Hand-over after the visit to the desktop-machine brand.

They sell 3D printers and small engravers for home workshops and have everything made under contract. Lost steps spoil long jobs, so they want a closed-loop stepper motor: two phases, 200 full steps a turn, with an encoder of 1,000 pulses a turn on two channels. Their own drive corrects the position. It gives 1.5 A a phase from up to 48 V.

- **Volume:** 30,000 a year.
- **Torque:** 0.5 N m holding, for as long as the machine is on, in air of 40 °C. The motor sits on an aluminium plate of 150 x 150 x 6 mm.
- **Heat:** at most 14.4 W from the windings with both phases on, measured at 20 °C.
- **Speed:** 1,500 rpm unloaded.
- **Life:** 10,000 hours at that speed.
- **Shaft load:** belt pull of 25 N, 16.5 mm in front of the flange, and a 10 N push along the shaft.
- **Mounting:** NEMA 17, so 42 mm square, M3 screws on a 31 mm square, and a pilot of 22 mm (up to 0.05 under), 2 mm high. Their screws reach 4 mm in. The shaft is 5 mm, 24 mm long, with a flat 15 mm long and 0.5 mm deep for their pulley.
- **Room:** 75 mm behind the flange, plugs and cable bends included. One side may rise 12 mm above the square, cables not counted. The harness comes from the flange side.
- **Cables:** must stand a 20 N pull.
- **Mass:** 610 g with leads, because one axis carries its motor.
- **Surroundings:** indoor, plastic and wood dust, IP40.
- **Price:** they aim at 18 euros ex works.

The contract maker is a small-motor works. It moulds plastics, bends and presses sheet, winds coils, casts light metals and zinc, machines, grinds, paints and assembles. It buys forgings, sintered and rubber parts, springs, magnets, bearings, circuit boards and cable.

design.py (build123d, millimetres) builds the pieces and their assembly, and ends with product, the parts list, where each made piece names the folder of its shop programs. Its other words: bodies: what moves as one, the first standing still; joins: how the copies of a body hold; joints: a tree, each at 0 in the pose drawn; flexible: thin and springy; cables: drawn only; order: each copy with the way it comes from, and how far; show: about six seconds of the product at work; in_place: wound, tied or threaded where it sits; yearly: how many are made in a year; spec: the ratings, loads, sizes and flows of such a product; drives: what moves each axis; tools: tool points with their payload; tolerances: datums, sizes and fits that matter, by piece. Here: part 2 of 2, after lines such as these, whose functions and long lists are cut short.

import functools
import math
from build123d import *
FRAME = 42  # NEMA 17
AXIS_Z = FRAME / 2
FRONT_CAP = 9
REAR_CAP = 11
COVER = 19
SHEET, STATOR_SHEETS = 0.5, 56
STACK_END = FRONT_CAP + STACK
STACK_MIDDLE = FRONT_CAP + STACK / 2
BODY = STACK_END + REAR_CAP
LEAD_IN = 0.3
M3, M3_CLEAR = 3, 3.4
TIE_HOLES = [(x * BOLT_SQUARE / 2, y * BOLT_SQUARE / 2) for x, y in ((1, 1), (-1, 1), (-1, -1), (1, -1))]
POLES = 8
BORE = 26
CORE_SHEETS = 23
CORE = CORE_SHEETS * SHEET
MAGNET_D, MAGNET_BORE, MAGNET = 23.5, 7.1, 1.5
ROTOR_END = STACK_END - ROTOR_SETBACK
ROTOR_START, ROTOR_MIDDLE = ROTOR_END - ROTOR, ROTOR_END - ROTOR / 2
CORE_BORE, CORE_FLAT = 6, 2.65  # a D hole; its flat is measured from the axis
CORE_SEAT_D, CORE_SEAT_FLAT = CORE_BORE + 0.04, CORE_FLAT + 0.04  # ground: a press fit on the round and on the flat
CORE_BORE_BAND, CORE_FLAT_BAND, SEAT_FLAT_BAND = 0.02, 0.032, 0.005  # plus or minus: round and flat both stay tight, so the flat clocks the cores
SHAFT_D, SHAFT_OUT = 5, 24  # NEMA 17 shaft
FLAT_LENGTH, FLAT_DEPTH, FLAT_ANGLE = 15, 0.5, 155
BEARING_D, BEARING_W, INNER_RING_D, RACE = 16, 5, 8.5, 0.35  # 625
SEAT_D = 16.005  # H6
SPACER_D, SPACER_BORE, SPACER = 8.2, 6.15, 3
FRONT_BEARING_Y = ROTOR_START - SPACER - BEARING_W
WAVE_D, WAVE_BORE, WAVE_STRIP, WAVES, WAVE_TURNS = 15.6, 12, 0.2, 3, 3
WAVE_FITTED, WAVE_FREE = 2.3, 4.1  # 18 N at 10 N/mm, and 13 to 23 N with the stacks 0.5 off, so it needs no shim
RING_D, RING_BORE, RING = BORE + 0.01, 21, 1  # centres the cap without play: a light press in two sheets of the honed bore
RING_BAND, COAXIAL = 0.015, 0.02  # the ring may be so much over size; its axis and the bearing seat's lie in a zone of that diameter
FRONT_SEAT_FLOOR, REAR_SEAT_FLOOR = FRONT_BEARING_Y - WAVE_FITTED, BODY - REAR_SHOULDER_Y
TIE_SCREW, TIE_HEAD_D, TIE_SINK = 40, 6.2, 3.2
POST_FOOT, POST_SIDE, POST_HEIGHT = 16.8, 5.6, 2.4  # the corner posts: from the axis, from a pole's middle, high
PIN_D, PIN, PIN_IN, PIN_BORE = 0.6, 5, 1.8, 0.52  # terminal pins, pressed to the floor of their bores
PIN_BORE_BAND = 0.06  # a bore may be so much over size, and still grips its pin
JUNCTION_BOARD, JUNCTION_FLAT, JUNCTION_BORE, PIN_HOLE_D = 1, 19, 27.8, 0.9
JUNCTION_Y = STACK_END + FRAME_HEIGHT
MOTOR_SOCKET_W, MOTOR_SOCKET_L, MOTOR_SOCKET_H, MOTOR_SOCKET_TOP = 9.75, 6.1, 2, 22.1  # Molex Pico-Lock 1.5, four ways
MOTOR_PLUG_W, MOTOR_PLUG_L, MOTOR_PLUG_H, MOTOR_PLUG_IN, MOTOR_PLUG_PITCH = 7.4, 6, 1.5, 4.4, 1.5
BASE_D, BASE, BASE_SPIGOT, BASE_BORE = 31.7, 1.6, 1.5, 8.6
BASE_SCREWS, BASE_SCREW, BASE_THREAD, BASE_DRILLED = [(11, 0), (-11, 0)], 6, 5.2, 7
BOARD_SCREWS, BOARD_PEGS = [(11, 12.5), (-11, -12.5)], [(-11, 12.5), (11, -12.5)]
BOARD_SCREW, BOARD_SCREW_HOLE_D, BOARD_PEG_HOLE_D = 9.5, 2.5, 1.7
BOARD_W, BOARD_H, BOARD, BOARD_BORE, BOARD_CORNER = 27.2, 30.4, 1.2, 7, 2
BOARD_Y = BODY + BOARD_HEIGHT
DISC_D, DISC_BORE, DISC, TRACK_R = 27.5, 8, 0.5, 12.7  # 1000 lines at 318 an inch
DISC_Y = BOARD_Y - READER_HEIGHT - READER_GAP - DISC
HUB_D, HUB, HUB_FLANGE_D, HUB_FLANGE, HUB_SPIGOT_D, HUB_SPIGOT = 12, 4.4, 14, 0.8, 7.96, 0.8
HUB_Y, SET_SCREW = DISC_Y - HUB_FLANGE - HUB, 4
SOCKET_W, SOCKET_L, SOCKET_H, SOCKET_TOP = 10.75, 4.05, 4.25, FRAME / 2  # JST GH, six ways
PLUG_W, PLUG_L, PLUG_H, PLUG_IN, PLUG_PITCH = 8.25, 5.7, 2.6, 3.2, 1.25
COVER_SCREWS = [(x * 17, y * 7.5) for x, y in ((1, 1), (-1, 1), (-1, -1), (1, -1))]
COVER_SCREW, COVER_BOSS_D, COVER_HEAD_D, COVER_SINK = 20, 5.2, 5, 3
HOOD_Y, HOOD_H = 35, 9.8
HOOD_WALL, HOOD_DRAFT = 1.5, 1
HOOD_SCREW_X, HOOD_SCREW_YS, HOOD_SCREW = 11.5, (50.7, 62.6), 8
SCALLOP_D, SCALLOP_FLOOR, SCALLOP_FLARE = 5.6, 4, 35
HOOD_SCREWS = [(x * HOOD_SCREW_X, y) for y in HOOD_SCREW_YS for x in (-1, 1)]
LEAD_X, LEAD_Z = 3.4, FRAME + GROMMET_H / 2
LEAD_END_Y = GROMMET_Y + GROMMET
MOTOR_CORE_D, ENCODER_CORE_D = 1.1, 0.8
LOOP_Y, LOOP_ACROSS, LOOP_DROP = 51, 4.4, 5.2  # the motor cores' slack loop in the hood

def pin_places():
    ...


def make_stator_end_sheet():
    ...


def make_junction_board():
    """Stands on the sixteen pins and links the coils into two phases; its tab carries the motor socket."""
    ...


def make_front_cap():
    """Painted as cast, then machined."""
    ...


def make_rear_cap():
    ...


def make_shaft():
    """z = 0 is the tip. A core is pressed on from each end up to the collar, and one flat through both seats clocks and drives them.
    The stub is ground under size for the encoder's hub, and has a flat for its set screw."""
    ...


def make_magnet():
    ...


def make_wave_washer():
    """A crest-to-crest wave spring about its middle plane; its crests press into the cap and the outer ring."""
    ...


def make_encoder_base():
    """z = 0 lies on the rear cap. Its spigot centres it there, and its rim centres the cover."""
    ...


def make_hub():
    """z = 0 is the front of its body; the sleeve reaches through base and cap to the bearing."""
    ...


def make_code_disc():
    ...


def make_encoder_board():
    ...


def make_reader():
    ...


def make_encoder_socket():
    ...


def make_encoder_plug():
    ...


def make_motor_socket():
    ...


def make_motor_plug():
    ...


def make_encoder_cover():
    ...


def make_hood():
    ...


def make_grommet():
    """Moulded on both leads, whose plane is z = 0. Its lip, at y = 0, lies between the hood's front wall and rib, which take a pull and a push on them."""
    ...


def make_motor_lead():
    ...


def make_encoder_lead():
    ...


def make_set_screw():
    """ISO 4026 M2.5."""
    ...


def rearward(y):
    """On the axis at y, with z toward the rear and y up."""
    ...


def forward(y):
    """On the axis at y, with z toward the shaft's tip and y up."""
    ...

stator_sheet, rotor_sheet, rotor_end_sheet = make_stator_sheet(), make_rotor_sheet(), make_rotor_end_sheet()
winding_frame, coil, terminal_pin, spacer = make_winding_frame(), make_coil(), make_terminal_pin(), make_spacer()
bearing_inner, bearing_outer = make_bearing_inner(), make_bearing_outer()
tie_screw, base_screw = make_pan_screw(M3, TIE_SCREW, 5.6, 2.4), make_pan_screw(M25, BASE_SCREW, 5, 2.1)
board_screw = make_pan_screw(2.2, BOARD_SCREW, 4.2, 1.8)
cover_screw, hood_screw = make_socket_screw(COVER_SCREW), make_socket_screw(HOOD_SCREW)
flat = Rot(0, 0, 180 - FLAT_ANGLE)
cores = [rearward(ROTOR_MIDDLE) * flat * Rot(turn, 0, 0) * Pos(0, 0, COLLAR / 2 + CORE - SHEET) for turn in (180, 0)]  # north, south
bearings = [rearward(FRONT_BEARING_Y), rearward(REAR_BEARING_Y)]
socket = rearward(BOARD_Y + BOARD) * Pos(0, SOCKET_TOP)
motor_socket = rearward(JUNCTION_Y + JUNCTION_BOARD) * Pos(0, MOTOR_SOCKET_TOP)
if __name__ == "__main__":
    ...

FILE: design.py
    assembly = Compound(children=[
        rearward(0) * make_front_cap(),  # Front cap-1
        forward(FRONT_CAP + SHEET) * make_stator_end_sheet(),  # Stator end sheet-1
        *[forward(FRONT_CAP + SHEET * (k + 1)) * stator_sheet for k in range(1, STATOR_SHEETS)],  # Stator sheet
        *[place * winding_frame for place in (forward(FRONT_CAP), rearward(STACK_END))],  # Winding frame
        *[rearward(STACK_MIDDLE) * Rot(0, 0, k * 360 / POLES) * coil for k in range(POLES)],  # Coil
        *[rearward(STACK_END + POST_HEIGHT - PIN_IN) * Pos(x, y) * terminal_pin for x, y in pin_places()],  # Terminal pin
        rearward(JUNCTION_Y) * make_junction_board(),  # Junction board-1
        motor_socket * make_motor_socket(),  # Motor socket-1
        motor_socket * make_motor_plug(),  # Motor plug-1
        forward(BODY) * make_rear_cap(),  # Rear cap-1
        *[rearward(BODY - TIE_SINK) * Pos(x, y) * tie_screw for x, y in TIE_HOLES],  # Tie screw
        rearward(-SHAFT_OUT) * flat * make_shaft(),  # Shaft-1
        *[core * rotor_end_sheet for core in cores],  # Rotor end sheet
        *[core * Pos(0, 0, -SHEET * k) * rotor_sheet for core in cores for k in range(1, CORE_SHEETS)],  # Rotor sheet
        rearward(ROTOR_MIDDLE - MAGNET / 2) * make_magnet(),  # Ring magnet-1
        *[place * spacer for place in (rearward(ROTOR_START - SPACER), forward(ROTOR_END + SPACER))],  # Spacer
        *[place * bearing_inner for place in bearings],  # Bearing inner ring
        *[place * bearing_outer for place in bearings],  # Bearing outer ring
        rearward(FRONT_BEARING_Y - WAVE_FITTED / 2) * make_wave_washer(),  # Wave washer-1
        rearward(BODY) * make_encoder_base(),  # Encoder base-1
        *[rearward(BODY + BASE) * Pos(x, y) * base_screw for x, y in BASE_SCREWS],  # Base screw
        rearward(HUB_Y) * flat * make_hub(),  # Hub-1
        rearward(HUB_Y + HUB / 2) * flat * Rot(0, 90, 0) * Pos(0, 0, SHAFT_D / 2 - FLAT_DEPTH + SET_SCREW) * make_set_screw(),  # Set screw-1
        rearward(DISC_Y) * make_code_disc(),  # Code disc-1
        rearward(BOARD_Y) * make_encoder_board(),  # Encoder board-1
        rearward(BOARD_Y) * Pos(0, -TRACK_R) * make_reader(),  # Reader-1
        socket * make_encoder_socket(),  # Encoder socket-1
        socket * make_encoder_plug(),  # Encoder plug-1
        *[rearward(BOARD_Y + BOARD) * Pos(x, y) * board_screw for x, y in BOARD_SCREWS],  # Board screw
        forward(BODY + COVER) * make_encoder_cover(),  # Encoder cover-1
        *[rearward(BODY + COVER - COVER_SINK) * Pos(x, y) * cover_screw for x, y in COVER_SCREWS],  # Cover screw
        Pos(0, LEAD_END_Y, LEAD_Z) * make_grommet(),  # Grommet-1
        Pos(-LEAD_X, LEAD_END_Y, LEAD_Z) * make_motor_lead(),  # Motor lead-1
        Pos(LEAD_X, LEAD_END_Y, LEAD_Z) * make_encoder_lead(),  # Encoder lead-1
        Pos(0, HOOD_Y, FRAME) * make_hood(),  # Hood-1
        *[Pos(x, y, FRAME + SCALLOP_FLOOR) * hood_screw for x, y in HOOD_SCREWS],  # Hood screw
    ])


def copies(name, last, first=1):
    return [f"{name}-{k}" for k in range(first, last + 1)]


def put(names, way, travel, **more):
    return {"put": [names] if isinstance(names, str) else names, "from": way, "travel": travel, **more}


def stacked(name, sheets, way):
    return {"group": name, "steps": [{"put": sheets[:1]}, *[put(sheet, way, 2) for sheet in sheets[1:]]]}


def cap_tolerances(length, seat_z):
    """The centring ring and the bearing seat, which are turned in one chucking."""
    return {"features": [{"at": [0, 0, length + (RING - LEAD_IN) / 2], "d": RING_D, "size": [0, RING_BAND], "position": COAXIAL, "ra": 0.8},
                         {"at": [0, 0, seat_z], "d": SEAT_D, "size": "H6", "position": COAXIAL, "ra": 0.8}]}


def core_run(d, colour, points):
    return {"d": d, "finish": f"{colour} plastic", "through": [["stator", list(at), way] for at, way in points]}


def motor_core(way, colour):
    """Out of the jacket, past the socket, round a slack loop, and down into the plug."""
    x, y, radius = (1.5 - way) * MOTOR_PLUG_PITCH, JUNCTION_Y + JUNCTION_BOARD + MOTOR_SOCKET_H / 2, 3.6
    back = AXIS_Z + MOTOR_SOCKET_TOP + MOTOR_PLUG_L - MOTOR_PLUG_IN
    across, z, top = -LEAD_X + 0.6 - 1.2 * (way // 2), LEAD_Z - 0.6 + 1.2 * (way % 2), back + radius
    return core_run(MOTOR_CORE_D, colour, [
        ((across, LEAD_END_Y - 2, z), REAR), ((across - 0.7, y - 1, z), REAR), ((x - LOOP_ACROSS, LOOP_Y, top - LOOP_DROP), REAR),
        ((x - LOOP_ACROSS / 2, LOOP_Y + math.hypot(LOOP_ACROSS, LOOP_DROP) / 2, top - LOOP_DROP / 2), list(Vector(LOOP_ACROSS, 0, LOOP_DROP).normalized())),
        ((x, LOOP_Y, top), FRONT), ((x, y + radius, top), FRONT), ((x, y, back), DOWN), ((x, y, back - 2), DOWN)])


def encoder_core(way, colour):
    """Beside the motor's plug and loop, in a bow under the roof, and down into the plug."""
    x, y, radius = (way - 2.5) * PLUG_PITCH, BOARD_Y + BOARD + SOCKET_H / 2, 2.7
    back = AXIS_Z + SOCKET_TOP + PLUG_L - PLUG_IN
    across, z, top = LEAD_X + way // 2 - 1, LEAD_Z + 0.5 - way % 2, FRAME + HOOD_H - HOOD_WALL - 1
    return core_run(ENCODER_CORE_D, colour, [
        ((across, LEAD_END_Y - 2, z), REAR), ((across + 1.1, JUNCTION_Y + 2, z), REAR), ((across + 1.1, LOOP_Y - 1.5, top - way % 2), REAR),
        ((x, y - radius, top), REAR), ((x, y, top - radius), DOWN), ((x, y, back - 2), DOWN)])


FRONT, REAR, UP, DOWN = [0, -1, 0], [0, 1, 0], [0, 0, 1], [0, 0, -1]
OFF_THE_FLAT = [math.cos(math.radians(FLAT_ANGLE)), 0, math.sin(math.radians(FLAT_ANGLE))]
STATOR_STACK = ["Stator end sheet-1", *copies("Stator sheet", STATOR_SHEETS - 1)]
NORTH_CORE = ["Rotor end sheet-1", *copies("Rotor sheet", CORE_SHEETS - 1)]
SOUTH_CORE = ["Rotor end sheet-2", *copies("Rotor sheet", 2 * CORE_SHEETS - 2, CORE_SHEETS)]
PINS = copies("Terminal pin", 2 * POLES)
BEARINGS = [[f"Bearing inner ring-{k}", f"Bearing outer ring-{k}"] for k in (1, 2)]

product = {
    "name": "Closed-loop stepper motor, NEMA 17, 0.5 N m, 1000-line encoder",
    "yearly": 30000,
    "pieces": {
        "Front cap": {"folder": "front_cap", "material": "aluminium A380", "finish": "aluminium", "inside": "black paint"},
        "Rear cap": {"folder": "rear_cap", "material": "aluminium A380", "finish": "black paint"},
        # All sheets are stamped from strip that comes with its insulating coat. The interlocked stack is honed and painted on its
        # outside only, and the rotor is ground on its shaft; each sheet lists its share of these steps
        "Stator sheet": {"folder": "stator_sheet", "material": "electrical steel M400-50A", "finish": "#26221e paint"},
        "Stator end sheet": {"folder": "stator_end_sheet", "material": "electrical steel M400-50A", "finish": "#26221e paint"},
        "Winding frame": {"folder": "winding_frame", "material": "PA6", "finish": "white plastic"},
        "Coil": {"folder": "coil", "material": "copper", "finish": "copper", "flexible": True},
        "Junction board": {"folder": "junction_board", "material": "FR4", "finish": "green plastic"},
        "Shaft": {"folder": "shaft", "material": "stainless steel 303", "finish": "stainless steel"},
        "Rotor sheet": {"folder": "rotor_sheet", "material": "electrical steel M400-50A", "finish": "steel"},
        "Rotor end sheet": {"folder": "rotor_end_sheet", "material": "electrical steel M400-50A", "finish": "steel"},
        "Spacer": {"folder": "spacer", "material": "PA6", "finish": "white plastic"},
        "Encoder base": {"folder": "encoder_base", "material": "PBT-GF30", "finish": "black plastic"},
        "Hub": {"folder": "hub", "material": "brass C360", "finish": "brass"},
        "Encoder board": {"folder": "encoder_board", "material": "FR4", "finish": "green plastic"},
        "Encoder cover": {"folder": "encoder_cover", "material": "zinc", "finish": "black paint"},
        "Hood": {"folder": "hood", "material": "PA6-GF30", "finish": "black plastic"},
        "Grommet": {"folder": "grommet", "material": "TPU", "finish": "black rubber"},
        "Ring magnet": {"bought": f"ring magnet NdFeB N38SH {MAGNET_D} x {MAGNET_BORE} x {MAGNET}, axial", "material": "steel", "finish": "nickel", "grams": 4.4},
        "Bearing inner ring": {"bought": "BEARING 625"},
        "Bearing outer ring": {"bought": "BEARING 625"},
        "Wave washer": {"bought": f"crest-to-crest wave spring {WAVE_BORE} x {WAVE_D}, {WAVE_TURNS} turns, {WAVE_FREE} free, 10 N/mm", "material": "spring steel", "finish": "blackened steel", "flexible": True},
        "Terminal pin": {"bought": f"tinned terminal pin {PIN_D} x {PIN}", "material": "phosphor bronze", "finish": "tin"},
        "Motor socket": {"bought": "Molex Pico-Lock header 504050-0491, 150 V 3 A", "finish": "black plastic", "grams": 0.2},
        "Motor plug": {"bought": "Molex Pico-Lock plug 504051-0401, 150 V 3 A", "finish": "black plastic", "grams": 0.1},
        "Code disc": {"bought": "reflective code disc, 1000 lines, 27.5 x 8 x 0.5", "material": "glass", "finish": "chrome", "grams": 0.7},
        "Reader": {"bought": "reflective optical encoder chip, two channels, 5 V 0.15 W, -40 to 115 C", "finish": "black plastic", "grams": 0.05},
        "Encoder socket": {"bought": "JST GH header SM06B-GHS-TB", "finish": "white plastic", "grams": 0.3},
        "Encoder plug": {"bought": "JST GH plug GHR-06V-S", "finish": "white plastic", "grams": 0.2},
        "Motor lead": {"bought": "motor cable 4 x 0.22 mm2, 48 V 3 A, 105 C", "material": "PVC", "finish": "black rubber", "grams": 1.2},
        "Encoder lead": {"bought": "shielded encoder cable 3 x 2 x 0.1 mm2, 105 C", "material": "PVC", "finish": "black rubber", "grams": 1.4},
        "Tie screw": {"bought": f"long pan head screw M3 x {TIE_SCREW}, cross recess, JIS B 1111", "material": "steel", "finish": "zinc steel",
                      "threads": [{"male": True, "d": M3, "pitch": 0.5, "from": [0, 0, 0], "to": [0, 0, -TIE_SCREW]}]},
        "Base screw": {"bought": f"ISO7045 M2.5x{BASE_SCREW}"},
        "Set screw": {"bought": f"ISO4026 M2.5x{SET_SCREW}"},
        "Board screw": {"bought": f"TAPPING 2.2x{BOARD_SCREW}"},
        "Cover screw": {"bought": f"ISO4762 M2.5x{COVER_SCREW}", "finish": "blackened steel"},
        "Hood screw": {"bought": f"ISO4762 M2.5x{HOOD_SCREW}", "finish": "blackened steel"},
    },
    "bodies": {
        "stator": ["Front cap-1"],
        "rotor": ["Shaft-1", *NORTH_CORE, *SOUTH_CORE, "Ring magnet-1", *copies("Spacer", 2), *copies("Bearing inner ring", 2), "Hub-1", "Set screw-1", "Code disc-1"],
    },
    "joins": [
        *[[a, b, "crimp"] for stack in (STATOR_STACK, NORTH_CORE, SOUTH_CORE) for a, b in zip(stack, stack[1:])],  # dimples interlocked in the die
        *[[sheet, "Shaft-1", "press"] for sheet in NORTH_CORE + SOUTH_CORE],
        ["Ring magnet-1", NORTH_CORE[-1], "glue"], ["Ring magnet-1", SOUTH_CORE[-1], "glue"],
        *[[inner, "Shaft-1", "press"] for inner, _ in BEARINGS],
        [BEARINGS[1][1], "Rear cap-1", "glue"],  # anaerobic retaining compound, 150 C
        *[["Front cap-1", sheet, "press"] for sheet in STATOR_STACK[:2]], *[["Rear cap-1", sheet, "press"] for sheet in STATOR_STACK[-2:]],
        *[[pin, "Winding frame-2", "press"] for pin in PINS],
        *[[f"Coil-{k // 2 + 1}", pin, "solder"] for k, pin in enumerate(PINS)], *[[pin, "Junction board-1", "solder"] for pin in PINS],
        ["Motor socket-1", "Junction board-1", "solder"],
        ["Code disc-1", "Hub-1", "glue"],
        ["Reader-1", "Encoder board-1", "solder"], ["Encoder socket-1", "Encoder board-1", "solder"],
        ["Encoder plug-1", "Encoder socket-1", "press"], ["Motor plug-1", "Motor socket-1", "press"],  # held by their contacts and their own latches
        ["Grommet-1", "Motor lead-1", "overmould"], ["Grommet-1", "Encoder lead-1", "overmould"],
    ],
    "tolerances": {
        "Front cap": cap_tolerances(FRONT_CAP, FRONT_BEARING_Y + BEARING_W / 2),
        "Rear cap": cap_tolerances(REAR_CAP, REAR_SEAT_FLOOR + BEARING_W / 2),
        # The bore is honed in one pass through the interlocked stack, and centres both caps
        **{sheet: {"features": [{"at": [0, 0, SHEET / 2], "d": BORE, "size": "H5", "ra": 0.4}]} for sheet in ("Stator sheet", "Stator end sheet")},
        # One punch cuts the D hole's round and its flat
        **{sheet: {"features": [{"at": [0, 0, SHEET / 2], "d": CORE_BORE, "size": [-CORE_BORE_BAND, CORE_BORE_BAND]}, {"at": [CORE_FLAT, 0, SHEET / 2], "place": CORE_FLAT_BAND}]}
           for sheet in ("Rotor sheet", "Rotor end sheet")},
        "Shaft": {"features": [{"at": [CORE_SEAT_FLAT, 0, SHAFT_OUT + ROTOR_START + CORE / 2], "place": SEAT_FLAT_BAND}]},
        # The pins' grip in these bores holds the junction board
        "Winding frame": {"features": [{"at": [x, y, POST_HEIGHT - PIN_IN / 2], "d": PIN_BORE, "size": [0, PIN_BORE_BAND]} for x, y in pin_places()]},
    },
    "joints": [{"name": "shaft", "type": "hinge", "on": "stator", "moves": "rotor", "at": [0, STACK_MIDDLE, AXIS_Z], "axis": FRONT}],
    "drives": [{"joint": "shaft", "by": [STATOR_STACK[12], NORTH_CORE[9]], "rated": 0.5, "peak": 0.5, "speed": 9000, "brake": False}],
    "tools": [{"on": "Shaft-1", "at": [0, FLAT_LENGTH / 2 - SHAFT_OUT, AXIS_Z], "payload_kg": 2.5}],
    # Supply rails, both from the separate drive, whose power the machine's stop button cuts:
    #   phases A and B: two H-bridges on 24 to 48 V, chopped to 1.5 A (4.4 V at rest) -> motor lead -> plug and socket -> junction board -> pins -> four coils each
    #   5 V, 0.1 A: -> encoder lead -> plug and socket -> reader and line driver; A+, A-, B+, B- return by the same lead to the drive's RS-422 inputs
    # The drive also limits the current. The encoder lead's shield is earthed at one end, on the shell of its D-sub plug, and cut back at the motor.
    "cables": [
        *[motor_core(way, colour) for way, colour in enumerate(("blue", "red", "green", "black"))],  # B-, B+, A-, A+
        *[encoder_core(way, colour) for way, colour in enumerate(("red", "white", "black", "blue", "yellow", "green"))],  # 5 V, 0 V, A+, A-, B+, B-
    ],
    "order": [
        stacked("stack", STATOR_STACK, REAR),  # its bore is honed and its outside painted now
        stacked("north core", NORTH_CORE, REAR), stacked("south core", SOUTH_CORE, FRONT),
        {"group": "junction board", "steps": [{"put": ["Junction board-1"]}, put("Motor socket-1", REAR, 5)]},
        {"group": "wound stator", "steps": [
            {"put": ["@stack"]}, put("Winding frame-1", FRONT, 20), put("Winding frame-2", REAR, 20), put(PINS, REAR, 5),
            {"put": copies("Coil", POLES), "in_place": "wound"},  # the winder wraps start and finish on their pins, which are then dip-soldered
            put("@junction board", REAR, 5)]},
        {"group": "rotor", "steps": [
            {"put": ["Shaft-1"]}, put("@north core", FRONT, 55), put("Ring magnet-1", REAR, 40), put("@south core", REAR, 40),  # the teeth are ground now, on the journals
            put("Spacer-1", FRONT, 40), put("Spacer-2", REAR, 30), put(BEARINGS[0], FRONT, 35), put(BEARINGS[1], REAR, 25)]},
        {"group": "disc and hub", "steps": [{"put": ["Hub-1"]}, put("Code disc-1", REAR, 5)]},
        {"group": "encoder board", "steps": [{"put": ["Encoder board-1"]}, put("Reader-1", FRONT, 5), put("Encoder socket-1", REAR, 5)]},
        {"group": "leads", "steps": [{"put": ["Motor lead-1", "Encoder lead-1"]}, put("Grommet-1", REAR, 6)]},
        {"put": ["Front cap-1"]}, put("Wave washer-1", REAR, 15),  # the cap lies on its face, so the spring stays on the floor of its seat
        put("@wound stator", REAR, 15), put("@rotor", REAR, 80),
        put("Rear cap-1", REAR, 30), put(copies("Tie screw", 4), REAR, 50),  # the spring holds the rear bearing on its shoulder while the bond cures; the magnet is magnetised next
        put("Encoder base-1", REAR, 15), put(copies("Base screw", 2), REAR, 20), put("@disc and hub", REAR, 20), put("Set screw-1", OFF_THE_FLAT, 25),
        put("@encoder board", REAR, 10), put(copies("Board screw", 2), REAR, 10),
        put("Encoder cover-1", REAR, 25), put(copies("Cover screw", 4), REAR, 25),
        put(["Motor plug-1", "Encoder plug-1"], UP, 15), put("@leads", UP, 15), put("Hood-1", UP, 20), put(copies("Hood screw", 4), UP, 20),
    ],
    "show": [
        *[{"move": {"shaft": angle}, "seconds": 0.6} for angle in (90, 180, 270)],
        {"move": {"shaft": 0}, "seconds": 1.2}, {"move": {"shaft": 1080}, "seconds": 3, "steady": True},
    ],
    "spec": {
        "size": [FRAME, SHAFT_OUT + BODY + COVER, None], "grams": 550,
        "mates": [["Front cap-1", "NEMA 17"]], "volts": 48, "watts": 14.4, "ip": 40,
        "loads": [{"on": "Shaft-1", "newtons": 25, "way": DOWN, "at": [0, FLAT_LENGTH / 2 - SHAFT_OUT, AXIS_Z]}, {"joint": "shaft", "newton_metres": 0.5},
                  {"on": "Shaft-1", "newtons": 10, "way": REAR, "at": [0, -SHAFT_OUT, AXIS_Z]}],
    },
}
